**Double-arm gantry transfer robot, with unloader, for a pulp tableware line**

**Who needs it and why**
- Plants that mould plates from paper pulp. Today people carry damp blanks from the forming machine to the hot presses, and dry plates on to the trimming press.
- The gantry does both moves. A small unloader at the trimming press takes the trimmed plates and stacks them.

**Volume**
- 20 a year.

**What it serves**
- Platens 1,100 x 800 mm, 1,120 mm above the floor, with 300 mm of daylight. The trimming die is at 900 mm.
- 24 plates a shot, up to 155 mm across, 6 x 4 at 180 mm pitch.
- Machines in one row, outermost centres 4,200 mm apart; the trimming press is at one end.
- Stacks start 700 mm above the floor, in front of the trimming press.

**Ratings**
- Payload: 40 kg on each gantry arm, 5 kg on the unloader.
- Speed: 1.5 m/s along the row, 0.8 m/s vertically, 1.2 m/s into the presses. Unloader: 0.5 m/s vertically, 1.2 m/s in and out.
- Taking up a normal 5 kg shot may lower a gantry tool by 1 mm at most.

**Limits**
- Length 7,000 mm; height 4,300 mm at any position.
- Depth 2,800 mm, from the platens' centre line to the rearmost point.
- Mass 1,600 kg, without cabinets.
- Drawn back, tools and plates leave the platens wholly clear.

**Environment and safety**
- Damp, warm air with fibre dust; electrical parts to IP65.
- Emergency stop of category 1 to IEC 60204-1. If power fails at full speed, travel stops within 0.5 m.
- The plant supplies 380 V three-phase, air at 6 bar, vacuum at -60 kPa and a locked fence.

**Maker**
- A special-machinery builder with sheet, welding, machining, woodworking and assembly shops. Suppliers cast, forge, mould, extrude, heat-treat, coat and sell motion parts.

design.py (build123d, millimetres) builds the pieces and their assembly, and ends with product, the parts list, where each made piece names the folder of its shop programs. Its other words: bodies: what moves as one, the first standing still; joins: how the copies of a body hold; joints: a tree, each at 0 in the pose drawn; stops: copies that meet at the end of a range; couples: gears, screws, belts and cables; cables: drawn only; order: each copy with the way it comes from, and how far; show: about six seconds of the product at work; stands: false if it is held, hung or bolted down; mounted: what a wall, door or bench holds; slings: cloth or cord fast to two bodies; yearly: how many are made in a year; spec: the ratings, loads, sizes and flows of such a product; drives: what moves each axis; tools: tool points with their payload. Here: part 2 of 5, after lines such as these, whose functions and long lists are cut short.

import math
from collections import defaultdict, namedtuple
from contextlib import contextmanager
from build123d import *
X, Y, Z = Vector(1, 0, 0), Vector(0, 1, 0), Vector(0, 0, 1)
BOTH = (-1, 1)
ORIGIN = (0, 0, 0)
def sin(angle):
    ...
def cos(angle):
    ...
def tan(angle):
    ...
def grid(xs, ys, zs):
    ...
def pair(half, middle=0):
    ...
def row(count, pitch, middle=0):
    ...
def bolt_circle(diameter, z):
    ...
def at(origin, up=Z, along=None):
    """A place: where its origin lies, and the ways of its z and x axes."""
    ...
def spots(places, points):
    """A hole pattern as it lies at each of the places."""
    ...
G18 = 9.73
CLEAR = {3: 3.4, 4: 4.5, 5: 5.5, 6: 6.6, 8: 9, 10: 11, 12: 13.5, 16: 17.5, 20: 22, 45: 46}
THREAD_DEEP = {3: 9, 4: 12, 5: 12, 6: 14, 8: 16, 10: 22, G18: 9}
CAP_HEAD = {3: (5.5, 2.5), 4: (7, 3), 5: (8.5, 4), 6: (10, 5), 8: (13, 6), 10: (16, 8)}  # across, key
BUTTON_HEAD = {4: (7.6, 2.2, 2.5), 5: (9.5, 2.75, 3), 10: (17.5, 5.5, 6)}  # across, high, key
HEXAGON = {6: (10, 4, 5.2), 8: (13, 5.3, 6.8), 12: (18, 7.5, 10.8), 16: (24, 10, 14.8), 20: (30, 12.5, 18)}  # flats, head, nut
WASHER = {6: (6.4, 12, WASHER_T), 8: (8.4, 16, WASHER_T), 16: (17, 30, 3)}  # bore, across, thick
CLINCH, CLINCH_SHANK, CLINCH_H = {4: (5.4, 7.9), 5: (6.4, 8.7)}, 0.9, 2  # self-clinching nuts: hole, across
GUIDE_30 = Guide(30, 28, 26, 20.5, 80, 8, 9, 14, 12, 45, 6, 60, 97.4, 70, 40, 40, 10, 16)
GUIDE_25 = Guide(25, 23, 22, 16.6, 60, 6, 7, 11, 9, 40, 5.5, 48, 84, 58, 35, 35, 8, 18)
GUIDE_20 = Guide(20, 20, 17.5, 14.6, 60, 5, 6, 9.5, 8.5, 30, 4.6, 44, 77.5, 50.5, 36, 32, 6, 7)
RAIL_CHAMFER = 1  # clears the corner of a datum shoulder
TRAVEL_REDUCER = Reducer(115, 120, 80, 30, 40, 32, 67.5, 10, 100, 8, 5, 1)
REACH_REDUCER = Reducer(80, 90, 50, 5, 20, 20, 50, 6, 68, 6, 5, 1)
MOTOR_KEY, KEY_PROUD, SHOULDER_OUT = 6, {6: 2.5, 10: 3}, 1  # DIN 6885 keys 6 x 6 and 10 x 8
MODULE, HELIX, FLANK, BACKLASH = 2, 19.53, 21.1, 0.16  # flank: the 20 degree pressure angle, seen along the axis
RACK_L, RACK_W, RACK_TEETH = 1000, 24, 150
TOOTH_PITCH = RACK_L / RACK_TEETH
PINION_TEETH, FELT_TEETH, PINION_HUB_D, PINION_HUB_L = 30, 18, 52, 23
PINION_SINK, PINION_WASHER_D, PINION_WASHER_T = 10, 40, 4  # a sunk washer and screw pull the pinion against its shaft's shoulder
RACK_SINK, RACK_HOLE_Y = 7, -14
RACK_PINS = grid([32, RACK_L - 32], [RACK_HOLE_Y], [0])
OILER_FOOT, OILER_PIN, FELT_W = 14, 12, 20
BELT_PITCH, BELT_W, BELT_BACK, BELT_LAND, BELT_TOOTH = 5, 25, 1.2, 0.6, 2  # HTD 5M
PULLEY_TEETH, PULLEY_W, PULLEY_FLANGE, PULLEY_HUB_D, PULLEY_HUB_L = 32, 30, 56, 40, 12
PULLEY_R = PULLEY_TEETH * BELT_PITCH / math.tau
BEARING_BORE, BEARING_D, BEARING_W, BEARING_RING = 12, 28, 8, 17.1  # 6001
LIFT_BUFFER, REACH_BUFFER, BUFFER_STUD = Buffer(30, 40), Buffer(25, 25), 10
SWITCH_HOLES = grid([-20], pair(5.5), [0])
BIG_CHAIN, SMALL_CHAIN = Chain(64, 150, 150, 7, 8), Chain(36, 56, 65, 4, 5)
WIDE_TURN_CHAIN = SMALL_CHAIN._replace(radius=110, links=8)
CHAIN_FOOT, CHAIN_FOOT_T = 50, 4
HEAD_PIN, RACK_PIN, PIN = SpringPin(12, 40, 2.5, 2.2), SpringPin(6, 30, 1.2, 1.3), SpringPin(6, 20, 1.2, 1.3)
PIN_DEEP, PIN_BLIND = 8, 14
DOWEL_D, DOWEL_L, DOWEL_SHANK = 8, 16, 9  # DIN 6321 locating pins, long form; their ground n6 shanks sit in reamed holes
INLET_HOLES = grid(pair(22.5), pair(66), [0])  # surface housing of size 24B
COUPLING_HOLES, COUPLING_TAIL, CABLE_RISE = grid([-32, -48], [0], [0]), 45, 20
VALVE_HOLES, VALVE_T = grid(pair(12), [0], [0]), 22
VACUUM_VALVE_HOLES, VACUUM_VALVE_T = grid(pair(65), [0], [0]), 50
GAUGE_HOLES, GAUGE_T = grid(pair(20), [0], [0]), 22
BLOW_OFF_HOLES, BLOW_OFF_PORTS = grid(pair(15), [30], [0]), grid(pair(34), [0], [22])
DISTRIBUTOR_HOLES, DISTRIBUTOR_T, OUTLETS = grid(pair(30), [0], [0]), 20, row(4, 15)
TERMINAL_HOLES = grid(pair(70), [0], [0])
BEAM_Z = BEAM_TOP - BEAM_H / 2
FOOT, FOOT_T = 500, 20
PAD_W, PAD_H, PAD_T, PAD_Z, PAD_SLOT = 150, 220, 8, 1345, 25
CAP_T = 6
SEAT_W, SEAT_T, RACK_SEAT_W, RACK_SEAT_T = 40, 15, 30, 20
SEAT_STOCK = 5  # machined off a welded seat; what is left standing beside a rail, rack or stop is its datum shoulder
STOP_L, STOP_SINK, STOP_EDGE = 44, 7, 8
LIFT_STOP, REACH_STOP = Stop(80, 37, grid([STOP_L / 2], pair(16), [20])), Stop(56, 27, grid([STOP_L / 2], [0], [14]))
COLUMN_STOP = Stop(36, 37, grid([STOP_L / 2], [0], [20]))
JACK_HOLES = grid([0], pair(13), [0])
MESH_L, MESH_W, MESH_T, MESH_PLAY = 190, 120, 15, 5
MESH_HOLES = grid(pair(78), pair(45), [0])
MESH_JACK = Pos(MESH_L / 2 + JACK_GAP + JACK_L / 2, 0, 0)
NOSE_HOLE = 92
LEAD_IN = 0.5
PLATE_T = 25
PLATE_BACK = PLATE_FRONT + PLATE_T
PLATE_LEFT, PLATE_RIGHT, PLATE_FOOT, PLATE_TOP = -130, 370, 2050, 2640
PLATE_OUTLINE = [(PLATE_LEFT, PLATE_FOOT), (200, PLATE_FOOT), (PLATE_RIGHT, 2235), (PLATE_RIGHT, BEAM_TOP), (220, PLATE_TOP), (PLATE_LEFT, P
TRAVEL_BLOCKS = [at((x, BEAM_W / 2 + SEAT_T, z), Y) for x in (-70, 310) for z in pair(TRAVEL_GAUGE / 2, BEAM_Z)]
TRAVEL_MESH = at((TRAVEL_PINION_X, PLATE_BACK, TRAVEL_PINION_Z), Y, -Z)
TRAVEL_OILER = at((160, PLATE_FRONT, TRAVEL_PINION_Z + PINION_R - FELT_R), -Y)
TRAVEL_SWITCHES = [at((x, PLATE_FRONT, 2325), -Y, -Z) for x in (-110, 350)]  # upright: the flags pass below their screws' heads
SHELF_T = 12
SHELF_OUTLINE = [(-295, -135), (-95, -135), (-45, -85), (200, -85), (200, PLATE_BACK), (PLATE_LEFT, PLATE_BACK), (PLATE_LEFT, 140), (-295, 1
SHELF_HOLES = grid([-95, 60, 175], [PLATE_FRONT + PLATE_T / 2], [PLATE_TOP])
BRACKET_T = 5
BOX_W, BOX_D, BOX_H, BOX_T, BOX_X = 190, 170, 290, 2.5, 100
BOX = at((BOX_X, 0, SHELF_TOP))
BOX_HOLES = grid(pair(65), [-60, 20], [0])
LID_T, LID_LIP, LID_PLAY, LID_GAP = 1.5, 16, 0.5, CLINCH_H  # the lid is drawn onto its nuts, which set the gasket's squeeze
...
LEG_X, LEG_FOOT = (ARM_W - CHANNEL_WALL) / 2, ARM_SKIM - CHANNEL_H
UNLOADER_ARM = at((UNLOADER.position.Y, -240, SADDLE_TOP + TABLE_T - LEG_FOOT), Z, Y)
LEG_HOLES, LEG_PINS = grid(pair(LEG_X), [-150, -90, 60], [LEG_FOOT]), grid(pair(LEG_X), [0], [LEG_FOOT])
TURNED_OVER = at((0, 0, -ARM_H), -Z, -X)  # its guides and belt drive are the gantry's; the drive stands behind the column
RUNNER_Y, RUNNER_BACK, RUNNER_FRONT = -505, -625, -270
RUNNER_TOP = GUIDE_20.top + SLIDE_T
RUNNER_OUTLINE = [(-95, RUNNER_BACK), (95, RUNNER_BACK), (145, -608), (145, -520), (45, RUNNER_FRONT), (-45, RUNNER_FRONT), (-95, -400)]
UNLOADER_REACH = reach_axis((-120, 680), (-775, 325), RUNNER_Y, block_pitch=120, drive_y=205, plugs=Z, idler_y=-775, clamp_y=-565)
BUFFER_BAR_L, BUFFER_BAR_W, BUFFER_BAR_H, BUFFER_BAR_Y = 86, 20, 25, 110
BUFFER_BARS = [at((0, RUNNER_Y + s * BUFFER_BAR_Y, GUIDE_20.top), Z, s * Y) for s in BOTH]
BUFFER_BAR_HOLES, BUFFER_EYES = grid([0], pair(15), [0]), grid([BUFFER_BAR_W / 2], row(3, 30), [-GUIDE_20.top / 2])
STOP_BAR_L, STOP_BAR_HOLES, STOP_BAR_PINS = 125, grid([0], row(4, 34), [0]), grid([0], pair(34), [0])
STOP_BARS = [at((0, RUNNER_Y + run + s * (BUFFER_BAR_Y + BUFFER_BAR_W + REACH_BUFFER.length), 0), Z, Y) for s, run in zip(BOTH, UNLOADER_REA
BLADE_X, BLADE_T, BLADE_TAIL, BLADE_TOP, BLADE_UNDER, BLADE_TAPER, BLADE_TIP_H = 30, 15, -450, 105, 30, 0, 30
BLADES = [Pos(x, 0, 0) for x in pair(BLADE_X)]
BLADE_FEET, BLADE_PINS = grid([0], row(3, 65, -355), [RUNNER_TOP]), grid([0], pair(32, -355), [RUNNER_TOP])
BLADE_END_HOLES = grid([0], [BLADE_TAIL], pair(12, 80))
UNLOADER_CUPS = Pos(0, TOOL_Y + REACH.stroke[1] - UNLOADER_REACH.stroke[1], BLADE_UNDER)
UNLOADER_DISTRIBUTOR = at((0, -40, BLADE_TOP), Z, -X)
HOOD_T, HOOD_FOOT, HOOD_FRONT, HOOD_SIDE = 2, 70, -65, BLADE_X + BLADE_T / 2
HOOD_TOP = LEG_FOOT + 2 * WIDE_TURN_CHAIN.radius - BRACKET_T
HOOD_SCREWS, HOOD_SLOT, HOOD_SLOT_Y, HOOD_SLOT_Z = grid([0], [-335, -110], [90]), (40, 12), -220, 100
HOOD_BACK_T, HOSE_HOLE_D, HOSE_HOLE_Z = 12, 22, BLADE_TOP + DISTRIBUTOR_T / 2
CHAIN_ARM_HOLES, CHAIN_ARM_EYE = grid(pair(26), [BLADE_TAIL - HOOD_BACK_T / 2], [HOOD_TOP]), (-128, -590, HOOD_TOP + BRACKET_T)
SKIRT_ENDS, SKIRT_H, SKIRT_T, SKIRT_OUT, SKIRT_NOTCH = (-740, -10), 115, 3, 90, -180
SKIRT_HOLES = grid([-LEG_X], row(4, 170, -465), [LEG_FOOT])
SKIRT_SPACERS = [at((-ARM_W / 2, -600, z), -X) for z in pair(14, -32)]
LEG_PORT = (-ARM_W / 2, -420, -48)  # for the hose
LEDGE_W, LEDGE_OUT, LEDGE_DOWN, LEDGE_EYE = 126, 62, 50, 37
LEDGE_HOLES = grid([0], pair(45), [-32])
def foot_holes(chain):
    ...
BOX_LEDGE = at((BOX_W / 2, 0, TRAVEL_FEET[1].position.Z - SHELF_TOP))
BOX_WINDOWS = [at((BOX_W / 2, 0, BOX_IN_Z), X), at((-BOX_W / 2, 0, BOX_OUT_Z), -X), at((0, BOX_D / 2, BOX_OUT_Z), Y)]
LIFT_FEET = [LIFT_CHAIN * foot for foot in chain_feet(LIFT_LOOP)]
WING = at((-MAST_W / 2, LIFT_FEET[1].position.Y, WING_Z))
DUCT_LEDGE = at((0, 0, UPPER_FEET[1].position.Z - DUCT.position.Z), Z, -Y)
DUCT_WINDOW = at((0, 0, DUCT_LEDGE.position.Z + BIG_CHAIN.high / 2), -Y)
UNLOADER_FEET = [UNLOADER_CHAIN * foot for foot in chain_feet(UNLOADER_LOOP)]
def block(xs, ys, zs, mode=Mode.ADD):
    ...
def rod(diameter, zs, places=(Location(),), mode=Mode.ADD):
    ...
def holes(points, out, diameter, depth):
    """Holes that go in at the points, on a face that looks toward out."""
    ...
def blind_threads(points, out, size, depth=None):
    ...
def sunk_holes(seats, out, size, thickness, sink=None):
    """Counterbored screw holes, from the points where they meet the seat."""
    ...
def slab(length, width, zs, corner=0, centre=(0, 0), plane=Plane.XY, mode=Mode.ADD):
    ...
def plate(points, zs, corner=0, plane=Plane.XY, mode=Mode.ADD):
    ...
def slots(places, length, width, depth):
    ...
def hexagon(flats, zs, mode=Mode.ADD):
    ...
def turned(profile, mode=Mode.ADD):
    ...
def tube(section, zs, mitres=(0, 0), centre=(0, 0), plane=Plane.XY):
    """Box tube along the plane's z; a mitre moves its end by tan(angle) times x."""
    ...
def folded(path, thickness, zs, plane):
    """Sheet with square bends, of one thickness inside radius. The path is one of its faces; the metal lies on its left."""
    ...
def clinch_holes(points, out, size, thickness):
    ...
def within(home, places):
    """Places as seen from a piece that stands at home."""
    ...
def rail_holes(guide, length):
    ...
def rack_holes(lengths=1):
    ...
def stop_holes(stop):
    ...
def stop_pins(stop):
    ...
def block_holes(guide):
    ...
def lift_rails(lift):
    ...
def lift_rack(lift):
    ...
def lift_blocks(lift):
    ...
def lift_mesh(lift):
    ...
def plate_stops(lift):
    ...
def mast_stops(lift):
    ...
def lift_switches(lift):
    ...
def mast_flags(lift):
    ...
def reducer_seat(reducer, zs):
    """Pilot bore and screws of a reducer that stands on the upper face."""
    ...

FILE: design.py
def make_mesh_plate():
    with BuildPart() as mesh:
        block(pair(MESH_L / 2), pair(MESH_W / 2), (0, MESH_T))
        reducer_seat(TRAVEL_REDUCER, (0, MESH_T))
        slots([at(point, -Z) for point in MESH_HOLES], CLEAR[8] + MESH_PLAY, CLEAR[8], MESH_T)
    return mesh.part


def lift_plate_pins(lift, seat):
    return spots([seat * place for place in plate_stops(lift)], stop_pins(lift.stop))


def lift_plate_holes(lift, seat):
    """What a plate needs to run on a lift's rails: screws of the blocks, the drive, the stops and the switches."""
    mesh = seat * lift_mesh(lift)
    sunk_holes(spots([seat * place for place in lift_blocks(lift)], block_holes(GUIDE_25)), -Y, 6, PLATE_T, PLATE_T - GUIDE_25.under)
    holes([mesh.position], -Y, NOSE_HOLE, PLATE_T)
    holes(spots([mesh], MESH_HOLES), -Y, 8, PLATE_T)
    blind_threads(spots([mesh * MESH_JACK], JACK_HOLES), -Y, 6)
    blind_threads(spots([seat * place for place in plate_stops(lift)], stop_holes(lift.stop)), Y, 6)
    holes(lift_plate_pins(lift, seat), Y, PIN.d, PLATE_T)
    blind_threads(spots([seat * place for place in lift_switches(lift)], SWITCH_HOLES), Y, 3)


def mast_cap(wide, deep, wall, corner):
    with BuildPart() as cap:
        slab(wide - wall, deep - wall, (0, CAP_T), corner)
    return cap.part


def cable_window(place, thickness):
    slab(WINDOW_L, WINDOW_H, (-thickness, 0), WINDOW_CORNER, plane=Plane(place), mode=Mode.SUBTRACT)


def make_chain_ledge():
    with BuildPart() as ledge:
        folded([(LEDGE_OUT, 0), (0, 0), (0, -LEDGE_DOWN)], BRACKET_T, pair(LEDGE_W / 2), Plane.XZ)
        holes(LEDGE_HOLES, -X, CLEAR[5], BRACKET_T)
        holes(spots([Pos(LEDGE_EYE, 0, 0)], foot_holes(BIG_CHAIN)), Z, 5, BRACKET_T)
    return ledge.part


# ======== Carriage ========

def make_carriage_plate():
    home = Pos(0, PLATE_BACK, BEAM_Z)
    mesh, oiler, seat = within(home, [TRAVEL_MESH, TRAVEL_OILER, RAM_SEAT])
    with BuildPart() as carriage:
        plate([(x, z - BEAM_Z) for x, z in PLATE_OUTLINE], (0, PLATE_T), 8, Plane.XZ)
        sunk_holes(spots(within(home, TRAVEL_BLOCKS), block_holes(GUIDE_30)), Y, 8, PLATE_T, PLATE_T - GUIDE_30.under)
        holes([mesh.position], Y, NOSE_HOLE, PLATE_T)
        holes(spots([mesh], MESH_HOLES) + spots([seat * LIFT_OILER], [ORIGIN]), Y, 8, PLATE_T)
        holes([oiler.position], -Y, 8, PLATE_T)
        blind_threads(spots([mesh * MESH_JACK], JACK_HOLES), Y, 6)
        blind_threads(spots(within(home, TRAVEL_SWITCHES), SWITCH_HOLES), -Y, 3)
        blind_threads(spots([home.inverse()], SHELF_HOLES), Z, 8)
        lift_plate_holes(RAM, seat)
    return carriage.part


def make_shelf():
    home = Pos(0, 0, PLATE_TOP)
    with BuildPart() as shelf:
        plate(SHELF_OUTLINE, (0, SHELF_T), 6)
        holes(spots([home.inverse()], SHELF_HOLES), -Z, CLEAR[8], SHELF_T)
        holes(spots(within(home, [BOX]), BOX_HOLES) + spots(within(home, [PANEL]), PANEL_HOLES), Z, 5, SHELF_T)
    return shelf.part


def make_junction_box():
    """Back and sides; floor and roof are welded on all round."""
    side, back = BOX_W / 2, BOX_D / 2
    with BuildPart() as box:
        folded([(side, -back), (side, back), (-side, back), (-side, -back)], BOX_T, (BOX_T, BOX_H - BOX_T), Plane.XY)
        for place in BOX_WINDOWS:
            cable_window(place, BOX_T)
        clinch_holes(spots([BOX_LEDGE], LEDGE_HOLES), X, 5, BOX_T)
        clinch_holes(spots(BOX_EARTHS, [ORIGIN]), -Y, 5, BOX_T)
        clinch_holes(spots([IO_MODULE], IO_HOLES), -Y, 4, BOX_T)
    return box.part


def box_end(zs):
    with BuildSketch(Plane.XY.offset(zs[0])) as outline:
        Rectangle(BOX_W, BOX_D)
        fillet(outline.vertices().group_by(Axis.Y)[-1], 2 * BOX_T)
    extrude(outline.sketch, amount=zs[1] - zs[0])


def make_box_floor():
    with BuildPart() as floor:
        box_end((0, BOX_T))
        holes(BOX_HOLES, -Z, CLEAR[5], BOX_T)
    return floor.part


def make_box_roof():
    with BuildPart() as roof:
        box_end((-BOX_T, 0))
        clinch_holes(spots(within(Pos(0, 0, BOX_H), [TERMINALS]), TERMINAL_HOLES), -Z, 4, BOX_T)
    return roof.part


def make_lid_tab():
    with BuildPart() as tab:
        slab(LID_TAB, LID_TAB, (-BOX_T, 0))
        clinch_holes([ORIGIN], Z, 4, BOX_T)
    return tab.part


def make_box_lid():
    side, front = BOX_W / 2 + LID_PLAY + LID_T, -BOX_D / 2 - LID_GAP - LID_T
    lip = LID_LIP - BOX_D / 2
    with BuildPart() as lid:
        folded([(-side, lip), (-side, front), (side, front), (side, lip)], LID_T, (GASKET_EDGE, BOX_H), Plane.XY)
        holes([(x, front, z) for x, _, z in LID_SCREWS], -Y, CLEAR[4], LID_T)
    return lid.part


def make_valve_panel():
    with BuildPart() as panel:
        folded([(-BRACKET_T, PANEL_H), (-BRACKET_T, 0), (PANEL_FOOT, 0)], BRACKET_T, pair(PANEL_W / 2), Plane.YZ)
        holes(PANEL_HOLES, -Z, CLEAR[5], BRACKET_T)
        holes(spots(within(PANEL, LIFT_FEET[:1]), foot_holes(BIG_CHAIN)), Y, 5, BRACKET_T)
        holes(spots(PANEL_VALVES, VALVE_HOLES) + spots([BLOW_OFF], BLOW_OFF_HOLES), -Y, 4, BRACKET_T)
    return panel.part


# ======== Ram and hanger ========

def on_ram(places, points):
    return spots(within(Pos(0, 0, RAM.foot), places), points)


def ram_pins():
    return on_ram([lift_rack(RAM)], RACK_PINS) + on_ram(mast_stops(RAM), stop_pins(LIFT_STOP))


def make_ram():
    """Its front is milled flat for two size 25 profile rails and the rack."""
    home, zs = Pos(0, RAM_SEAT.position.Y, RAM.foot), (0, RAM.top - RAM.foot)
    with BuildPart() as ram:
        tube((MAST_W, MAST_D, RAM_WALL, RAM_CORNER), zs, centre=(0, MAST_Y))
        block(pair(MAST_W), (-MAST_SKIM, 0), zs, Mode.SUBTRACT)
        holes(on_ram(lift_rails(RAM), rail_holes(GUIDE_25, RAM.rail_l)), -Y, 6, RAM_WALL)
        holes(on_ram([lift_rack(RAM)], rack_holes()) + on_ram(mast_stops(RAM), stop_holes(LIFT_STOP)), -Y, 6, RAM_WALL)
        holes(on_ram(mast_flags(RAM), [ORIGIN]), -Y, 8, RAM_WALL)
        holes(ram_pins(), -Y, PIN.d, RAM_WALL)
        holes(RAM_FIXING[0] + RAM_FIXING[1], -Y, CLEAR[6], MAST_D)
        for z, length in RAM_SLOTS:
            slots([at((s * MAST_W / 2, MAST_Y, z - RAM.foot), s * X, Z) for s in BOTH], length, RAM_SLOT_W, RAM_WALL)
        for s in BOTH:
            holes([(s * MAST_W / 2, MAST_Y, z - RAM.foot) for z in RAM_PORTS], s * X, RAM_PORT_D, RAM_WALL)
        slots([at((RAM_WINDOW_X, 0, RAM_WINDOW_Z - RAM.foot), -Y)], SHORT_SLOT, RAM_SLOT_W, RAM_WALL)
        holes(spots(within(home, [WING]), WING_HOLES), -X, 6, RAM_WALL)
    return ram.part


def make_ram_cap():
    return mast_cap(MAST_W, MAST_D, RAM_WALL, RAM_CORNER)


def make_ram_flange():
    with BuildPart() as flange:
        slab(FLANGE_L, FLANGE_W, (-SEAT_STOCK, FLANGE_T), 8)
        slab(*FLANGE_WINDOW, (-SEAT_STOCK, FLANGE_T), 20, mode=Mode.SUBTRACT)
        for s in BOTH:
            block((s * (FLANGE_L / 2 - FLANGE_SEAT), s * FLANGE_L / 2), pair(FLANGE_W / 2), (-SEAT_STOCK, 0), Mode.SUBTRACT)
        holes(FLANGE_HOLES, -Z, CLEAR[10], FLANGE_T)
        holes(FLANGE_PINS, -Z, PIN.d, FLANGE_T)
    return flange.part


def make_chain_wing():
    out = LIFT_CHAIN_X - BIG_CHAIN.wide / 2 - 6 - WING.position.X
    with BuildPart() as wing:
        folded([(out, WING_FRONT - WING.position.Y), (out, 0), (0, 0), (0, WING_FOOT)], BRACKET_T, pair(WING_H / 2), Plane.XY)
        holes(WING_HOLES, X, CLEAR[6], BRACKET_T)
        holes(spots(within(WING, LIFT_FEET[1:]), foot_holes(BIG_CHAIN)), -Y, 5, BRACKET_T)
    return wing.part


def make_hanger_chord():
    with BuildPart() as chord:
        tube(CHORD, pair(HANGER_SPAN / 2), CHORD_MITRES)
    return chord.part


def make_hanger_post():
    with BuildPart() as post:
        tube(HOOP, pair(ARM_DROP / 2), HOOP_MITRES)
        holes([(-HOOP_W / 2, 0, 0)], -X, VENT_D, HOOP[2])  # vent for welding
    return post.part


def make_hanger_rung():
    with BuildPart() as rung:
        tube(HOOP, pair((HANGER_GAUGE - HOOP_W) / 2))
        holes([(-HOOP_W / 2, 0, 0)], -X, VENT_D, HOOP[2])  # vent for welding
    return rung.part


def make_hanger_skin():
    with BuildPart() as skin:
        slab(SKIN_L, HANGER_GAUGE, (0, SKIN_T), 3)
    return skin.part


def make_clip_pad():
    with BuildPart() as pad:
        slab(CLIP_PAD_L, CLIP_PAD_W, (-PAD_T, 0), 3)
        holes([ORIGIN], Z, 5, PAD_T)
    return pad.part


def make_arm_shim():
    with BuildPart() as shim:
        slab(ARM_PAD_W, SHIM_W, (0, SHIM_T), 3)
        holes(SHIM_HOLES + [ORIGIN], -Z, CLEAR[6], SHIM_T)
    return shim.part


def on_ram_pad(points):
    return [(0, y, 0) for x, y, _ in points if x > 0]


def make_ram_pad():
    with BuildPart() as pad:
        slab(RAM_PAD_W, RAM_PAD_L, (0, RAM_PAD_T), 4)
        holes(on_ram_pad(FLANGE_HOLES), -Z, 10, RAM_PAD_T)
        holes(on_ram_pad(FLANGE_PINS), -Z, PIN.d, RAM_PAD_T)
    return pad.part


def make_arm_pad():
    with BuildPart() as pad:
        slab(ARM_PAD_W, ARM_PAD_L, (0, ARM_PAD_T), 8)
        slab(*ARM_PAD_WINDOW, (0, ARM_PAD_T), 15, mode=Mode.SUBTRACT)
        holes(ARM_PAD_HOLES, -Z, CLEAR[6], ARM_PAD_T)
        holes(ARM_PAD_PINS, -Z, PIN.d, ARM_PAD_T)
    return pad.part


def make_valve_duct():
    side = DUCT_W / 2
    with BuildPart() as duct:
        folded([(-side, DUCT_D), (-side, 0), (side, 0), (side, DUCT_D)], DUCT_T, (0, DUCT_H), Plane.XY)
        cable_window(DUCT_WINDOW, DUCT_T)
        clinch_holes(spots([DUCT_LEDGE], LEDGE_HOLES), -Y, 5, DUCT_T)
        clinch_holes([DUCT_EARTH.position], Y, 5, DUCT_T)
        clinch_holes(spots([DUCT_VALVE], VACUUM_VALVE_HOLES) + spots(DUCT_GAUGES, GAUGE_HOLES) + spots([DUCT_TERMINALS], TERMINAL_HOLES), Y, 4,
                     DUCT_T)
        holes([DUCT_PORT], -X, RAM_PORT_D, DUCT_T)
    return duct.part


def make_chain_tab():
    with BuildPart() as tab:
        slab(TAB_L, TAB_W, (-ARM_PAD_T, 0), 4, (20 - TAB_L / 2, 0))
        holes(foot_holes(SMALL_CHAIN), Z, 5, ARM_PAD_T)
    return tab.part


# ======== Reach arm ========

def reach_holes(reach, frame, web, side):
    """Threads for an arm's size 20 profile rails, its belt drive and its switches."""
    left, up = -Plane(frame).x_dir, Plane(frame).z_dir
    holes(spots([frame * rail for rail in reach.rails], rail_holes(GUIDE_20, reach.rail_l)), -up, GUIDE_20.screw, web)
    for place, points in ((reach.mount, MOTOR_BLOCK_HOLES), (reach.tensioner, TENSIONER_HOLES), (reach.tensioner * BELT_JACK, JACK_HOLES)):
        holes(spots([frame * place], points), left, 6, side)
    holes(spots([frame * switch for switch in reach.switches], SWITCH_HOLES), -left, 3, side)


def arm_pins():
    return spots([Pos(0, HANGER_Y, 0)], ARM_PAD_PINS), spots(REACH_HOLDERS, stop_pins(REACH_STOP))


def arm_ends(tail):
    return [at((0, y, AXLE_Z), s * Y) for s, y in zip(BOTH, (tail, ARM_NOSE))]


def arm(tail):
    top_pins, lane_pins = arm_pins()
    with BuildPart() as profile:
        tube(ARM, (-ARM_NOSE, -tail), centre=(0, AXLE_Z), plane=Plane.XZ)
        block(pair(ARM_W / 2), (tail, ARM_NOSE), (0, ARM_SKIM), Mode.SUBTRACT)
        block(RAIL_LANE, (tail, ARM_NOSE), (-ARM_H - ARM_SKIM, -ARM_H), Mode.SUBTRACT)
        holes(spots([Pos(0, HANGER_Y, 0)], ARM_PAD_HOLES), Z, 6, ARM_WALL)
        holes(top_pins, Z, PIN.d, ARM_WALL)
        holes(spots(REACH_HOLDERS, stop_holes(REACH_STOP)), -Z, 6, ARM_WALL)
        holes(lane_pins, -Z, PIN.d, ARM_WALL)
        reach_holes(REACH, Pos(), ARM_WALL, ARM_WALL)
        for end in arm_ends(tail):
            blind_threads(spots([end], ARM_CAP_HOLES), Plane(end).z_dir, 4)
    return profile.part


def make_long_arm():
    return arm(LONG_TAIL)


def make_short_arm():
    return arm(SHORT_TAIL)


def make_arm_cap():
    with BuildPart() as cap:
        slab(ARM_W, ARM_H, (0, ARM_CAP_T), 3)
        holes(ARM_CAP_HOLES, -Z, CLEAR[4], ARM_CAP_T)
    return cap.part


def make_motor_block():
    foot, top = ARM_H / 2, ARM_H / 2 + MOTOR_BLOCK_H * tan(MOTOR_BLOCK_TAPER)
    with BuildPart() as riser:
        plate([(-foot, 0), (foot, 0), (top, MOTOR_BLOCK_H), (-top, MOTOR_BLOCK_H)], pair(MOTOR_BLOCK_L / 2, MOTOR_BLOCK_X), plane=Plane.YZ)
        sunk_holes(MOTOR_BLOCK_HOLES, Z, 6, MOTOR_BLOCK_H, MOTOR_BLOCK_SINK)
        blind_threads(MOUNT_HOLES, Z, 8)
        holes(MOUNT_PINS, Z, PIN.d, PIN_BLIND)
    return riser.part


def make_motor_plate():
    with BuildPart() as mount:
        block(MOUNT_ENDS, pair(MOUNT_W / 2), (MOTOR_BLOCK_H, MOUNT_H))
        reducer_seat(REACH_REDUCER, (MOTOR_BLOCK_H, MOUNT_H))
        holes(MOUNT_HOLES, -Z, CLEAR[8], MOUNT_T)
        holes(MOUNT_PINS, -Z, PIN.d, MOUNT_T)
    return mount.part


def make_tensioner():
    with BuildPart() as tensioner:
        block(TENSIONER_ENDS, pair(TENSIONER_W / 2), (0, TENSIONER_T))
        holes([ORIGIN], -Z, 8, TENSIONER_T)
        slots([at(point, -Z) for point in TENSIONER_HOLES], 16, CLEAR[6], TENSIONER_T)
    return tensioner.part


def make_idler_axle():
    bore, foot, collar, seat = AXLE_BORE / 2, AXLE_FOOT_D / 2, COLLAR_D / 2, AXLE_SEAT_D / 2  # two 6001 bearings slip onto the seat
    end = COLLAR_L + 2 * BEARING_W + SPACER_L - 0.3  # short of the ring, so that the cap clamps the bearings
    with BuildPart() as axle:
        turned([(bore, 0), (foot, 0), (foot, AXLE_FOOT_L), (collar, AXLE_FOOT_L), (collar, COLLAR_L), (seat, COLLAR_L), (seat, end - LEAD_IN),
                (seat - LEAD_IN, end), (bore, end)])
    return axle.part


def make_idler_spacer():
    with BuildPart() as spacer:
        rod(COLLAR_D, (0, SPACER_L))
        holes([ORIGIN], -Z, BEARING_BORE + 0.2, SPACER_L)
    return spacer.part


def make_idler_cap():
    with BuildPart() as cap:
        rod(COLLAR_D, (0, IDLER_CAP_T))
        holes([ORIGIN], -Z, AXLE_BORE, IDLER_CAP_T)
    return cap.part


def make_belt_block():
    with BuildPart() as riser:
        block(pair(CLAMP_L / 2), pair(CLAMP_W / 2), (0, CLAMP_H))
        blind_threads(CLAMP_HOLES, Z, 5)
        blind_threads(CLAMP_FEET, -Z, 6)
    return riser.part

def slide_pins():
    home = Pos(0, SLIDE_Y, SLIDE_TOP)
    return spots(within(home, TINES), TINE_PINS) + spots(within(home, [SLIDE_STOP]), stop_pins(REACH_STOP))


def make_slide_plate():
    home = Pos(0, SLIDE_Y, SLIDE_TOP)
    with BuildPart() as slide:
        plate([(x, y - SLIDE_Y) for x, y in SLIDE_OUTLINE], (-SLIDE_T, 0), 8)
        sunk_holes(spots(within(home, REACH.blocks), block_holes(GUIDE_20)), -Z, 5, SLIDE_T, SLIDE_T - GUIDE_20.under)
        sunk_holes(spots(within(home, TINES), TINE_FEET), -Z, 8, SLIDE_T)
        sunk_holes(spots(within(home, [REACH.clamp]), CLAMP_FEET), -Z, 6, SLIDE_T)
        sunk_holes(spots(within(home, CHEEKS), CHEEK_HOLES), Z, 6, SLIDE_T)
        holes(slide_pins(), Z, PIN.d, SLIDE_T)
        blind_threads(spots(within(home, [SLIDE_STOP]), stop_holes(REACH_STOP)), Z, 6)
        holes(spots(within(home, [REACH.flag]), [ORIGIN]), Z, 8, SLIDE_T)
        blind_threads(spots(within(home, [OUTRIGGER]), OUTRIGGER_HOLES), -Z, 6)
        blind_threads(spots(within(home, [DISTRIBUTOR]), DISTRIBUTOR_HOLES), -Z, 4)
    return slide.part


def make_slide_cheek():
    with BuildPart() as cheek:
        with BuildSketch(Plane.YZ) as side:
            Polygon((SLIDE_BACK, -CHEEK_H), (CHEEK_TAPER, -CHEEK_H), (SLIDE_FRONT, -CHEEK_TIP), (SLIDE_FRONT, 0), (SLIDE_BACK, 0), align=None)
            fillet(side.vertices().sort_by_distance((CHEEK_TAPER, -CHEEK_H))[0], 200)
        extrude(side.sketch, amount=CHEEK_T / 2, both=True)
        slots([at(point, X) for point in CHEEK_WINDOWS], *CHEEK_WINDOW, CHEEK_T)
        blind_threads(CHEEK_HOLES, Z, 6)
        blind_threads(CHEEK_END_HOLES, -Y, 6)
        blind_threads(SLIDE_FLOOR_HOLES, -Z, 6)
    return cheek.part


def make_cross_plate():
    with BuildPart() as cross:
        slab(CROSS_W, CROSS_H, (-SLIDE_BACK, CROSS_T - SLIDE_BACK), 3, (0, CROSS_H / 2 - CHEEK_H + 1), Plane.XZ)
        holes(spots([Pos(x, 0, 0) for x in pair(CHEEK_X)], CHEEK_END_HOLES), Y, CLEAR[6], CROSS_T)
    return cross.part


def make_slide_floor():
    side, out = CHEEK_X + CHEEK_T, LOWER_CHAIN_X + SMALL_CHAIN.wide / 2
    back, front = pair(CHAIN_FOOT / 2, LOWER_CHAIN_Y)
    with BuildPart() as floor:
        plate([(-side, SLIDE_BACK - CROSS_T), (side, back), (out, back), (out, front), (side, SLIDE_FLOOR_FRONT), (-side, SLIDE_FLOOR_FRONT)],
              (-CHEEK_H - SLIDE_FLOOR_T, -CHEEK_H), 5)
        holes(spots([Pos(x, 0, 0) for x in pair(CHEEK_X)], SLIDE_FLOOR_HOLES), Z, CLEAR[6], SLIDE_FLOOR_T)
        holes(spots([at((LOWER_CHAIN_X, LOWER_CHAIN_Y, -CHEEK_H), Z, Y)], foot_holes(SMALL_CHAIN)), Z, 5, SLIDE_FLOOR_T)
    return floor.part


def make_tine():
    root, tip = (TOOL_Y + y for y in TINE_TIP)
    with BuildPart() as tine:
        with BuildSketch(Plane.YZ) as side:
            Polygon((TINE_TAIL, 0), (tip, 0), (tip, TIP_H), (root, TIP_H), (TINE_TAPER, TINE_H), (TINE_TAIL, TINE_H), align=None)
            fillet(side.vertices().filter_by_position(Axis.X, TINE_TAPER - 1, root + 1), 40)
        extrude(side.sketch, amount=TINE_T / 2, both=True)
        blind_threads(TINE_FEET, -Z, 8, 22)
        holes(TINE_PINS + TINE_DOWEL, -Z, PIN.d, PIN_BLIND)
        holes(grid([0], row(4, NEST, TOOL_Y), [0]), -Z, CLEAR[10], TIP_H)
        holes(TINE_BAR_PINS, -Z, PIN.d, TIP_H)
    return tine.part


def make_outrigger():
    out = DUCT_X - OUTRIGGER.position.X
    ends = (OUTRIGGER_TAIL, out + BIG_CHAIN.wide / 2)
    with BuildPart() as outrigger:
        slab(ends[1] - ends[0], OUTRIGGER_W, (-OUTRIGGER_T, 0), 5, (sum(ends) / 2, 0))
        holes(OUTRIGGER_HOLES, Z, CLEAR[6], OUTRIGGER_T)
        holes(spots([at((out, 0, 0), Z, Y)], foot_holes(BIG_CHAIN)), Z, 5, OUTRIGGER_T)
    return outrigger.part


# ======== Tools ========

def suction_holes():
    return [ORIGIN] + [(SUCTION_RING / 2 * cos(k * 360 / SUCTION_COUNT), SUCTION_RING / 2 * sin(k * 360 / SUCTION_COUNT), 0)
                       for k in range(SUCTION_COUNT)]


def make_cavity_plate():
    """Carries the damp blanks: cavities below, each with its own vacuum chamber above, and channels between the chambers."""
    floor = CAVITY_DEEP - CAVITY_PLATE_T
    with BuildPart() as nest:
        turned([(0, floor), (CAVITY_FLOOR_D / 2, floor), (CAVITY_FLOOR_D / 2 + CAVITY_DEEP * tan(CAVITY_SLOPE), -CAVITY_PLATE_T),
                (0, -CAVITY_PLATE_T)])
        rod(CHAMBER_D, (-CHAMBER_DEEP, 0))
        rod(SUCTION_D, (floor, -CHAMBER_DEEP), [Pos(*point) for point in suction_holes()])
    with BuildPart() as groove:
        slab(SEAL_L + GROOVE_W, SEAL_W + GROOVE_W, (-GROOVE_DEEP, 0), SEAL_CORNER + GROOVE_W / 2)
        slab(SEAL_L - GROOVE_W, SEAL_W - GROOVE_W, (-GROOVE_DEEP, 0), SEAL_CORNER - GROOVE_W / 2, mode=Mode.SUBTRACT)
    with BuildPart() as mould:
        slab(TOOL_L, TOOL_W, (-CAVITY_PLATE_T, 0), TOOL_CORNER)
        add(groove.part, mode=Mode.SUBTRACT)
        holes(TOOL_HOLES, Z, 10, CAVITY_PLATE_T)
        holes(DOWEL_HOLES, Z, DOWEL_D, CAVITY_PLATE_T)  # H7
        blind_threads(CLOSING_HOLES + ELBOW_THREADS, Z, 5)
        holes(TOOL_HOLES + ELBOW_THREADS, Z, RING_SEAT_D, RING_SEAT_DEEP)
        block((NEST_X[0], NEST_X[-1]), pair(AIRWAY_W / 2), (-CHAMBER_DEEP, 0), Mode.SUBTRACT)
        for x in NEST_X:
            block(pair(AIRWAY_W / 2, x), (NEST_Y[0], NEST_Y[-1]), (-CHAMBER_DEEP, 0), Mode.SUBTRACT)
        with Locations(*grid(NEST_X, NEST_Y, [0])):
            add(nest.part, mode=Mode.SUBTRACT)
    return mould.part


def make_closing_plate():
    with BuildPart() as cover:
        slab(TOOL_L, TOOL_W, (0, CLOSING_T), TOOL_CORNER)
        holes(TOOL_HOLES, -Z, CLEAR[10], CLOSING_T)
        holes(DOWEL_HOLES, -Z, CLEAR[DOWEL_D], CLOSING_T)
        holes(CLOSING_HOLES + ELBOW_THREADS, -Z, CLEAR[5], CLOSING_T)
        holes([(PORT_X, 0, 0)], -Z, PORT_D + 1, CLOSING_T)
    return cover.part


def make_cup_bar():
    """A profile whose bore leads the vacuum to six cups; all ports are ISO 228 G1/8."""
    with BuildPart() as bar:
        block(pair(BAR_L / 2), (-BAR_EDGE, BAR_W - BAR_EDGE), (-BAR_H, 0))
        holes([(BAR_L / 2, BAR_BORE_Y, BAR_BORE_Z)], X, BAR_BORE_D, BAR_L)
        for s in BOTH:
            blind_threads([(s * BAR_L / 2, BAR_BORE_Y, BAR_BORE_Z)], s * X, G18)
        blind_threads(BAR_PORTS, -Z, G18)
        holes(grid(pair(TINE_X), [0], [0]), Z, 10, BAR_H)
        holes(grid(pair(BLADE_X), [0], [0]), Z, 6, BAR_H)
    return bar.part


# ======== Unloader ========

def make_base_plate():
    with BuildPart() as base:
        plate(BASE_OUTLINE, (0, FOOT_T), 10)
        holes(BASE_HOLES, Z, CLEAR[12], FOOT_T)
    return base.part


def column_flags():
    return spots(within(Pos(0, 0, COLUMN.foot), [COLUMN_FRONT * place for place in mast_flags(COLUMN)]), [ORIGIN])


def make_column():
    home = Pos(0, 0, COLUMN.foot)
    with BuildPart() as column:
        tube((COLUMN_W, COLUMN_D, COLUMN_WALL, COLUMN_CORNER), (0, COLUMN.top - COLUMN.foot), centre=(0, COLUMN_Y))
        holes([(COLUMN_W / 2, COLUMN_Y, SLING_HOLE_Z - COLUMN.foot)], X, SLING_HOLE_D, COLUMN_W)  # for a lifting bar
        holes(column_flags(), -Y, 8, COLUMN_WALL)
        holes(spots(within(home, [COLUMN_INLET]), INLET_HOLES) + spots(within(home, [COLUMN_COUPLING]), COUPLING_HOLES), Y, 5, COLUMN_WALL)
        holes(spots(within(home, [*COLUMN_EARTHS, COLUMN_CLIP]), [ORIGIN]), Y, 5, COLUMN_WALL)
    return column.part


def make_column_seat():
    with BuildPart() as seat:
        block(pair(COLUMN.rail_l / 2), pair(COLUMN_SEAT_W / 2), (-RACK_SEAT_T, 0))
        holes(rail_holes(GUIDE_25, COLUMN.rail_l), Z, GUIDE_25.screw, RACK_SEAT_T)  # size 25 profile rail
    return seat.part


def make_column_pad():
    with BuildPart() as pad:
        block(pair(STOP_L / 2), pair(COLUMN_STOP.wide / 2), (-RACK_SEAT_T, 0))
        holes(stop_holes(COLUMN_STOP), Z, 6, RACK_SEAT_T)
        holes(stop_pins(COLUMN_STOP), Z, PIN.d, RACK_SEAT_T)
    return pad.part


def make_column_cap():
    return mast_cap(COLUMN_W, COLUMN_D, COLUMN_WALL, COLUMN_CORNER)


def make_saddle():
    home = Pos(0, -GUIDE_25.top, SADDLE_TOP)
    high = SADDLE_TOP - SADDLE_FOOT
    with BuildPart() as saddle:
        slab(SADDLE_SIDES[1] - SADDLE_SIDES[0], high, (0, PLATE_T), 6, (sum(SADDLE_SIDES) / 2, -high / 2), Plane.XZ)
        lift_plate_holes(COLUMN, home.inverse())
        sunk_holes(spots(within(home, KNEES), KNEE_BACK_HOLES), Y, 6, PLATE_T)
        blind_threads(spots([home.inverse()], TABLE_HOLES), Z, 6)
        blind_threads(spots(within(home, [SADDLE_EARTH]), [ORIGIN]), -X, 5)
    return saddle.part


def make_knee():
    with BuildPart() as knee:
        plate([(0, 0), (-KNEE_OUT, 0), (-KNEE_OUT, -KNEE_TIP), (-KNEE_TIP, -KNEE_DOWN), (0, -KNEE_DOWN)], pair(KNEE_T / 2), 2, Plane.YZ)
        blind_threads(KNEE_BACK_HOLES, Y, 6)
        blind_threads(KNEE_TOP_HOLES, Z, 6)
        holes([KNEE_CLIP.position], -X, 5, KNEE_T)
    return knee.part


def on_arm_table(points):
    return spots(within(Pos(0, 0, SADDLE_TOP), [UNLOADER_ARM]), points)


def make_arm_table():
    home, inner = Pos(0, 0, SADDLE_TOP), -GUIDE_25.top
    with BuildPart() as table:
        slab(SADDLE_SIDES[1] - SADDLE_SIDES[0], inner - TABLE_EDGE, (0, TABLE_T), 6, (sum(SADDLE_SIDES) / 2, (inner + TABLE_EDGE) / 2))
        sunk_holes(spots([home.inverse()], TABLE_HOLES) + spots(within(home, KNEES), KNEE_TOP_HOLES), Z, 6, TABLE_T)
        holes(on_arm_table(LEG_HOLES), Z, CLEAR[6], TABLE_T)
        holes(on_arm_table(LEG_PINS), Z, PIN.d, TABLE_T)
    return table.part


def make_unloader_arm():
    web = CHANNEL_WALL - ARM_SKIM
    with BuildPart() as channel:
        block(pair(ARM_W / 2), CHANNEL_ENDS, (LEG_FOOT, ARM_SKIM))
        block(pair(ARM_W / 2 - CHANNEL_WALL), CHANNEL_ENDS, (LEG_FOOT, -web), Mode.SUBTRACT)
        split(bisect_by=Plane((0, CHANNEL_ENDS[1], -CHANNEL_TIP), z_dir=(0, -cos(CHANNEL_MITRE), sin(CHANNEL_MITRE))))
        block([-x for x in RAIL_LANE], CHANNEL_ENDS, (0, ARM_SKIM), Mode.SUBTRACT)
        reach_holes(UNLOADER_REACH, TURNED_OVER, web, CHANNEL_WALL)
        holes(spots(STOP_BARS, STOP_BAR_HOLES), Z, 6, web)
        holes(spots(STOP_BARS, STOP_BAR_PINS), Z, PIN.d, web)
        blind_threads(LEG_HOLES, -Z, 6)
        holes(LEG_PINS, -Z, PIN.d, PIN_BLIND)
        blind_threads(SKIRT_HOLES, -Z, 5)
        holes(spots(SKIRT_SPACERS, [ORIGIN]), -X, 5, CHANNEL_WALL)
        holes([LEG_PORT], -X, HOSE_HOLE_D, CHANNEL_WALL)
    return channel.part


def make_stop_bar():
    with BuildPart() as bar:
        block(pair(BUFFER_BAR_W / 2), pair(STOP_BAR_L / 2), (0, BUFFER_BAR_H))
        sunk_holes(STOP_BAR_HOLES, Z, 6, BUFFER_BAR_H)
        holes(STOP_BAR_PINS, -Z, PIN.d, BUFFER_BAR_H)
    return bar.part


def make_buffer_bar():
    with BuildPart() as bar:
        block(pair(BUFFER_BAR_W / 2), pair(BUFFER_BAR_L / 2), (-BUFFER_BAR_H, 0))
        holes(BUFFER_BAR_HOLES, Z, 8, BUFFER_BAR_H)
        holes(BUFFER_EYES, X, 8, BUFFER_BAR_W)
    return bar.part


def make_runner_plate():
    reach = UNLOADER_REACH
    with BuildPart() as runner:
        plate(RUNNER_OUTLINE, (GUIDE_20.top, RUNNER_TOP), 8)
        sunk_holes(spots([TURNED_OVER * place for place in reach.blocks], block_holes(GUIDE_20)), Z, 5, SLIDE_T, SLIDE_T - GUIDE_20.under)
        sunk_holes(spots([TURNED_OVER * reach.clamp], CLAMP_FEET), Z, 6, SLIDE_T)
        sunk_holes(spots(BUFFER_BARS, BUFFER_BAR_HOLES), Z, 8, SLIDE_T)
        holes([(TURNED_OVER * reach.flag).position], -Z, 8, SLIDE_T)
        blind_threads(spots(BLADES, BLADE_FEET), Z, 6)
        holes(spots(BLADES, BLADE_PINS), Z, PIN.d, SLIDE_T)
    return runner.part


def make_unloader_tine():
    root, tip = (UNLOADER_CUPS.position.Y + y for y in TINE_TIP)
    step, tip_top = RUNNER_FRONT + 10, BLADE_UNDER + BLADE_TIP_H
    with BuildPart() as blade:
        with BuildSketch(Plane.YZ) as side:
            Polygon((BLADE_TAIL, RUNNER_TOP), (step, RUNNER_TOP), (step + RUNNER_TOP - BLADE_UNDER, BLADE_UNDER), (tip, BLADE_UNDER), (tip, tip_top),
                    (root, tip_top), (BLADE_TAPER, BLADE_TOP), (BLADE_TAIL, BLADE_TOP), align=None)
            fillet(side.vertices().filter_by_position(Axis.X, step - 1, root + 1), 20)
        extrude(side.sketch, amount=BLADE_T / 2, both=True)
        holes(BLADE_FEET, -Z, CLEAR[6], BLADE_TOP - RUNNER_TOP)
        holes(BLADE_PINS, -Z, PIN.d, PIN_BLIND)
        blind_threads(BLADE_END_HOLES, -Y, 6, 16)
        holes(spots([Pos(BLADE_T / 2, 0, 0)], HOOD_SCREWS), X, 5, BLADE_T)
        blind_threads([UNLOADER_DISTRIBUTOR.position], Z, 4)
        holes(spots([UNLOADER_CUPS], grid([0], NEST_Y, [0])), -Z, CLEAR[6], BLADE_TIP_H)
        holes(spots([UNLOADER_CUPS], BAR_PINS), -Z, PIN.d, BLADE_TIP_H)
    return blade.part


def make_hood():
    roof = HOOD_TOP - HOOD_T
    with BuildPart() as hood:
        folded([(-HOOD_SIDE, HOOD_FOOT), (-HOOD_SIDE, roof), (HOOD_SIDE, roof), (HOOD_SIDE, HOOD_FOOT)], HOOD_T, (-HOOD_FRONT, -BLADE_TAIL), Plane.XZ)
        for s in BOTH:
            holes(spots([Pos(s * HOOD_SIDE, 0, 0)], HOOD_SCREWS), -s * X, CLEAR[5], HOOD_T)
            slots([at((s * HOOD_SIDE, HOOD_SLOT_Y, HOOD_SLOT_Z), -s * X, Z)], *HOOD_SLOT, HOOD_T)
    return hood.part


def make_hood_back():
    with BuildPart() as back:
        block(pair(HOOD_SIDE + HOOD_T + 0.5), (BLADE_TAIL - HOOD_BACK_T, BLADE_TAIL), (RUNNER_TOP + 1, HOOD_TOP))
        holes(spots(BLADES, BLADE_END_HOLES), Y, CLEAR[6], HOOD_BACK_T)
        holes([(0, BLADE_TAIL, HOSE_HOLE_Z)], Y, HOSE_HOLE_D, HOOD_BACK_T)
        blind_threads(CHAIN_ARM_HOLES, Z, 5)
    return back.part


def make_chain_arm():
    (left, right), (back, front) = pair(WIDE_TURN_CHAIN.wide / 2, CHAIN_ARM_EYE[0]), pair(CHAIN_FOOT / 2, CHAIN_ARM_EYE[1])
    root = pair(HOOD_BACK_T, BLADE_TAIL - HOOD_BACK_T / 2)
    with BuildPart() as bracket:
        plate([(left, back), (right, back), (HOOD_SIDE, root[0]), (HOOD_SIDE, root[1]), (-HOOD_SIDE, root[1]), (left, front)],
              (HOOD_TOP, HOOD_TOP + BRACKET_T), 5)
        holes(CHAIN_ARM_HOLES, -Z, CLEAR[5], BRACKET_T)
        holes(spots(UNLOADER_FEET[1:], foot_holes(WIDE_TURN_CHAIN)), Z, 5, BRACKET_T)
    return bracket.part


def make_skirt():
    wall, floor, lap = -ARM_W / 2 - SKIRT_OUT - SKIRT_T, LEG_FOOT - SKIRT_T, 9
    with BuildPart() as skirt:
        folded([(wall, floor + SKIRT_H), (wall, floor), (lap - LEG_X, floor)], SKIRT_T, (-SKIRT_ENDS[1], -SKIRT_ENDS[0]), Plane.XZ)
        block(pair(lap, -LEG_X), (SKIRT_NOTCH, SKIRT_ENDS[1]), (floor, LEG_FOOT), Mode.SUBTRACT)  # clears the table
        holes(SKIRT_HOLES, Z, CLEAR[5], SKIRT_T)
        holes(spots(SKIRT_SPACERS, [(0, 0, SKIRT_OUT)]), X, CLEAR[5], SKIRT_T)
        clinch_holes(spots(UNLOADER_FEET[:1], foot_holes(WIDE_TURN_CHAIN)), Z, 5, SKIRT_T)
    return skirt.part


# ======== Bought parts ========

def shank(size, length):
    tip = min(0.12 * size, 0.6)
    turned([(0, 0), (size / 2, 0), (size / 2, tip - length), (size / 2 - tip, -length), (0, -length)])


def make_screw(size, length):  # ISO 4762
    head, key = CAP_HEAD[size]
    with BuildPart() as screw:
        shank(size, length)
        rod(head, (0, size))
        hexagon(key, (0.45 * size, size), Mode.SUBTRACT)
    return screw.part


def make_button_screw(size, length):  # ISO 7380
    head, high, key = BUTTON_HEAD[size]
    with BuildPart() as screw:
        shank(size, length)
        turned([(0, 0), (head / 2, 0), (0.45 * head, 0.4 * high), (0.2 * head, high), (0, high)])
        hexagon(key, (0.4 * high, high), Mode.SUBTRACT)
    return screw.part


def make_bolt(size, length):  # ISO 4017
    with BuildPart() as bolt:
        shank(size, length)
        hexagon(HEXAGON[size][0], (0, HEXAGON[size][1]))
    return bolt.part


def make_set_screw(size, length):  # ISO 4026
    with BuildPart() as screw:
        shank(size, length)
        hexagon(size / 2, (-size / 2, 0), Mode.SUBTRACT)
    return screw.part


def make_nut(size):  # ISO 4032
    flats, _, high = HEXAGON[size]
    with BuildPart() as nut:
        hexagon(flats, (0, high))
        holes([ORIGIN], -Z, size, high)
    return nut.part


def ring(bore, outside, width):
    with BuildPart() as part:
        rod(outside, (0, width))
        holes([ORIGIN], -Z, bore, width)
    return part.part


def make_washer(size):  # ISO 7089
    return ring(*WASHER[size])


def make_lock_nut(size):  # ISO 7040
    flats, _, high = HEXAGON[size]
    with BuildPart() as nut:
        hexagon(flats, (0, high))
        rod(0.9 * flats, (high, high + 0.3 * size))
        holes([ORIGIN], -Z, size, 2 * high)
    return nut.part


def make_clinch_nut(size):
    with BuildPart() as nut:
        rod(CLINCH[size][0], (-CLINCH_SHANK, 0))
        rod(CLINCH[size][1], (0, CLINCH_H))
        rod(size, (-CLINCH_SHANK, CLINCH_H), mode=Mode.SUBTRACT)
    return nut.part


def make_inner_ring():
    return ring(BEARING_BORE, BEARING_RING, BEARING_W)


def make_outer_ring():
    return ring(BEARING_RING + 0.2, BEARING_D, BEARING_W)


def make_skirt_spacer():
    with BuildPart() as spacer:
        shank(5, BUFFER_STUD)
        hexagon(10, (0, SKIRT_OUT))
        holes([(0, 0, SKIRT_OUT)], Z, 5, THREAD_DEEP[5])
    return spacer.part


def make_spring_pin(size):  # ISO 8752, as it lies in its hole
    with BuildPart() as pin:
        rod(size.d, (-size.length, 0))
        chamfer(pin.edges().filter_by(GeomType.CIRCLE), size.taper, size.wall / 2)
        rod(size.d - 2 * size.wall, (-size.length, 0), mode=Mode.SUBTRACT)
        block(pair(0.06 * size.d), (-size.d, 0), (-size.length, 0), Mode.SUBTRACT)
    return pin.part


def make_locating_pin(relieved):  # DIN 6321 B, and C with its four flats
    head, shank_r = DOWEL_D / 2 - 0.01, PIN.d / 2 + 0.01
    with BuildPart() as pin:
        turned([(0, -DOWEL_SHANK), (shank_r - LEAD_IN, -DOWEL_SHANK), (shank_r, 1 - DOWEL_SHANK), (shank_r, 0), (head, 0), (head, DOWEL_L - 4),
                (head - 1, DOWEL_L), (0, DOWEL_L)])
        for s in BOTH if relieved else ():
            plate([(s * 0.75, -4.2), (s * 3.6, 0), (s * 0.75, 4.2), (s * 5, 4.2), (s * 5, -4.2)][::-s], (0, DOWEL_L), mode=Mode.SUBTRACT)
    return pin.part


def make_anchor(size):
    # With its washer and nut
    flats, _, high = HEXAGON[size]
    with BuildPart() as anchor:
        rod(size, (-FOOT_T, 2.5 * size))
        rod(2 * size - 2, (0, 3))
        hexagon(flats, (3, 3 + high))
    return anchor.part


def rail_section(guide, length, play=0.0, mode=Mode.ADD):
    w, n, h = guide.width / 2 + play, guide.waist / 2 + play, guide.high
    half = [(w - RAIL_CHAMFER, -play), (w, RAIL_CHAMFER), (w, 0.45 * h), (n, 0.58 * h), (n, 0.68 * h), (w, 0.8 * h), (w, 0.95 * h + play),
            (w - 0.05 * h, h + play)]
    plate(half + [(-y, z) for y, z in reversed(half)], pair(length / 2), plane=Plane.YZ, mode=mode)


def make_rail(guide, length):
    with BuildPart() as rail:
        rail_section(guide, length)
        with Locations(*spots([Pos(0, 0, guide.high)], rail_holes(guide, length))):
            CounterBoreHole(guide.hole / 2, guide.head / 2, guide.sink, guide.high)
    return rail.part


def make_guide_block(guide):
    with BuildPart() as runner:
        block(pair(guide.steel_l / 2), pair(guide.block_w / 2), (guide.gap, guide.top))
        block(pair(guide.block_l / 2), pair(guide.block_w / 2 - 1), (guide.gap, guide.top - 2))  # end caps with their wipers
        rail_section(guide, guide.block_l, 0.15, Mode.SUBTRACT)
        holes(block_holes(guide), Z, guide.screw, guide.deep)
    return runner.part


def make_rack(lengths=1):
    """Helical rack: the pitch line is the x axis, and a gap lies at x = 0 at half its width."""
    root, skew = -1.25 * MODULE, RACK_W * tan(HELIX)
    gap = [(s * (TOOTH_PITCH / 4 + y * tan(FLANK)), y) for s, y in ((-1, MODULE), (-1, root), (1, root), (1, MODULE))]
    teeth = [(k * TOOTH_PITCH + x - skew / 2, y) for k in range(-2, RACK_TEETH + 3) for x, y in gap]
    with BuildPart() as rack:
        with BuildSketch():
            Polygon((teeth[0][0], MODULE - RACK_W), (teeth[-1][0], MODULE - RACK_W), *reversed(teeth), align=None)
        extrude(amount=RACK_W / cos(HELIX), dir=(sin(HELIX), 0, cos(HELIX)))
        block((0, RACK_L), pair(RACK_W), (-1, RACK_W + 1), Mode.INTERSECT)
        sunk_holes(rack_holes(), Z, 6, RACK_W, RACK_SINK)
        holes(RACK_PINS, -Z, RACK_PIN.d, RACK_W)
    with BuildPart() as run:
        with Locations(*[(k * RACK_L, 0, 0) for k in range(lengths)]):
            add(rack.part)
        for k in range(1, lengths):
            block(pair(0.3, k * RACK_L), (-RACK_W, root - 1), (1, RACK_W), Mode.SUBTRACT)
    return run.part


def helical_teeth(count, width):
    """Right-hand involute teeth about z = 0, one of them on the x axis there."""
    pitch_r = count * TOOTH_PITCH / math.tau
    base_r, root_r, tip_r = pitch_r * cos(FLANK), pitch_r - 1.25 * MODULE, pitch_r + MODULE
    twist = math.degrees(width * tan(HELIX) / pitch_r)

    def involute(radius):
        roll = math.acos(min(base_r / radius, 1))
        return math.degrees(math.tan(roll) - roll)

    def flank(tooth, side, radius):
        half = math.degrees((TOOTH_PITCH / 2 - BACKLASH) / 2 / pitch_r) + involute(pitch_r) - involute(radius)
        angle = tooth * 360 / count + side * half - twist / 2
        return radius * cos(angle), radius * sin(angle)

    with BuildSketch(Plane.XY.offset(-width / 2)) as section:
        with BuildLine():
            for k in range(count):
                for side in BOTH:
                    Line(flank(k, side, root_r), flank(k, side, base_r))
                    ThreePointArc(*[flank(k, side, radius) for radius in (base_r, pitch_r, tip_r)])
                Line(flank(k, -1, tip_r), flank(k, 1, tip_r))
                Line(flank(k, 1, root_r), flank(k + 1, -1, root_r))
        make_face()
    add(Solid.extrude_linear_with_rotation(section.sketch.face(), (0, 0, -width / 2), (0, 0, width), twist))


def keyed_bore(reducer, zs):
    """Bore and DIN 6885 keyway for a reducer's shaft."""
    rod(reducer.shaft, zs, mode=Mode.SUBTRACT)
    block((0, reducer.shaft / 2 + KEY_PROUD[reducer.key] + 0.3), pair(reducer.key / 2), zs, Mode.SUBTRACT)


def make_pinion():
    hub = (-RACK_W / 2 - PINION_HUB_L, -RACK_W / 2)
    with BuildPart() as pinion:
        helical_teeth(PINION_TEETH, RACK_W)
        rod(PINION_HUB_D, hub)
        keyed_bore(TRAVEL_REDUCER, (hub[0], RACK_W))
        holes([(0, 0, RACK_W / 2)], Z, PINION_WASHER_D + 1, PINION_SINK)
    return pinion.part


def make_felt_pinion():
    with BuildPart() as felt:
        helical_teeth(FELT_TEETH, FELT_W)
        rod(OILER_PIN + 0.2, pair(FELT_W), mode=Mode.SUBTRACT)
    return felt.part


def make_oiler_axle():
    head = OILER_FOOT + FELT_W + 0.4
    with BuildPart() as axle:
        shank(8, 14)
        hexagon(17, (0, OILER_FOOT))
        rod(OILER_PIN, (OILER_FOOT, head))
        rod(18, (head, head + 2))
    return axle.part


def belt_tooth(play=0.0):
    """One tooth's corners: along the belt, and inward from the pitch line."""
    return [(-1.6 - play, BELT_LAND), (-0.8 - play, BELT_LAND + BELT_TOOTH + play), (0.8 + play, BELT_LAND + BELT_TOOTH + play),
            (1.6 + play, BELT_LAND)]


def pulley_rim():
    corners = [(PULLEY_R - depth - 0.05, math.degrees((k * BELT_PITCH + along) / PULLEY_R)) for k in range(PULLEY_TEETH) for along,
               depth in belt_tooth(0.15)]
    plate([(radius * cos(angle), radius * sin(angle)) for radius, angle in corners], pair(PULLEY_W / 2))
    for s in BOTH:
        rod(PULLEY_FLANGE, (s * (PULLEY_W / 2 - 1.5), s * PULLEY_W / 2))


def make_drive_pulley():
    hub = (-PULLEY_W / 2 - PULLEY_HUB_L, -PULLEY_W / 2)
    with BuildPart() as pulley:
        pulley_rim()
        rod(PULLEY_HUB_D, hub)
        keyed_bore(REACH_REDUCER, (hub[0], PULLEY_W))
        holes([(PULLEY_HUB_D / 2, 0, sum(hub) / 2)], X, 6, (PULLEY_HUB_D - REACH_REDUCER.shaft) / 2)  # set screw over the key
    return pulley.part


def make_idler_pulley():
    with BuildPart() as pulley:
        pulley_rim()
        rod(BEARING_D - 4, pair(PULLEY_W), mode=Mode.SUBTRACT)
        for s in BOTH:
            rod(BEARING_D - 0.015, (s * SPACER_L / 2, s * PULLEY_W), mode=Mode.SUBTRACT)  # N7
    return pulley.part

def make_belt(span):
    half = span + math.pi * PULLEY_R

    def point(run, depth):
        if run >= half:
            x, y = point(run - half, depth)
            return span - x, -y
        angle = math.degrees((run - min(max(run, 0), span)) / PULLEY_R)
        return min(max(run, 0), span) + (PULLEY_R - depth) * sin(angle), (depth - PULLEY_R) * cos(angle)

    inside = Wire.make_polygon([point(k * BELT_PITCH + along, depth) for k in range(round(2 * half / BELT_PITCH)) for along, depth in belt_tooth()])
    with BuildSketch() as back:
        with Locations((span / 2, 0)):
            SlotCenterToCenter(span, 2 * (PULLEY_R + BELT_BACK))
    with BuildPart() as belt:
        extrude(Face(back.sketch.wire(), [inside]), amount=BELT_W, dir=Z, clean=False)
    return belt.part


def make_clamp_plate():
    """Toothed clamp plate for HTD 5M belt; z = 0 is the belt's land."""
    teeth = [(x + along, depth - BELT_LAND) for x in row(17, BELT_PITCH) for along, depth in belt_tooth(0.1)]
    with BuildPart() as clamp:
        block(pair(CLAMP_L / 2), pair(CLAMP_W / 2), (0, CLAMP_T))
        plate([(teeth[0][0], -1), (teeth[-1][0], -1), *reversed(teeth)], pair(CLAMP_W), plane=Plane.XZ, mode=Mode.SUBTRACT)
        holes([(x, y, CLAMP_T) for x, y, _ in CLAMP_HOLES], Z, CLEAR[5], CLAMP_T)
    return clamp.part


def motor_plugs(servo):
    """Mouths of the power and the encoder plug."""
    return [(0, servo.frame / 2 + 22, 52 - servo.length), (0, servo.frame / 2 + 22, 14 - servo.length)]


def make_motor(servo):
    cover = 28 - servo.length
    with BuildPart() as motor:
        slab(servo.frame, servo.frame, (cover, -servo.flange))
        with Locations(*bolt_circle(servo.circle + 16, 0)):  # the corners are recessed for the screws
            Box(2 * servo.screw + 12, 2 * servo.screw + 12, 2 * servo.length, mode=Mode.SUBTRACT)
        slab(servo.frame, servo.frame, (-servo.flange, 0), 6)
        rod(0.85 * servo.frame, (-servo.length, cover))  # encoder cover
        rod(servo.pilot, (0, 3))
        rod(20, (-40, 0), [at(mouth, Y) for mouth in motor_plugs(servo)])
        holes(bolt_circle(servo.circle, 0), Z, CLEAR[servo.screw], servo.flange)
        rod(servo.shaft + 0.1, (cover, 3), mode=Mode.SUBTRACT)
        rod(servo.frame / 2 + 1, (cover + 29.8, -19.8), mode=Mode.SUBTRACT)
    return motor.part


def make_rotor(servo):
    with BuildPart() as rotor:
        rod(servo.shaft, (30 - servo.length, servo.shaft_l))
        rod(servo.frame / 2, (58 - servo.length, -20))
        block((0, servo.shaft / 2 + KEY_PROUD[MOTOR_KEY]), pair(MOTOR_KEY / 2), (10, servo.shaft_l - 3))
    return rotor.part


def gear_room(reducer):
    """Diameters of the ring and the sun, and where the gears' room begins and ends."""
    ring_d = 0.72 * reducer.body
    return ring_d, ring_d / (reducer.ratio ** (1 / reducer.stages) - 1), -0.45 * reducer.length, -0.18 * reducer.length


def make_reducer(reducer, servo):
    ring_d, _, back, front = gear_room(reducer)
    with BuildPart() as case:
        rod(reducer.body, (-reducer.length / 2, 0))
        slab(servo.frame, servo.frame, (-reducer.length, -reducer.length / 2), 6)
        rod(reducer.nose - 0.04, (0, reducer.nose_l))
        rod(reducer.journal + 0.1, (front, reducer.nose_l), mode=Mode.SUBTRACT)
        rod(ring_d, (back, front), mode=Mode.SUBTRACT)
        rod(servo.shaft + 16.2, (-reducer.length, back), mode=Mode.SUBTRACT)
        rod(servo.shaft + 28.1, (back - 12.05, back - 3.95), mode=Mode.SUBTRACT)
        holes([(0, 0, -reducer.length)], -Z, servo.pilot + 0.04, 4)
        holes(bolt_circle(reducer.circle, 0), Z, reducer.screw, 2 * reducer.screw)
        holes(bolt_circle(servo.circle, -reducer.length), -Z, servo.screw, 2 * servo.screw)
    return case.part
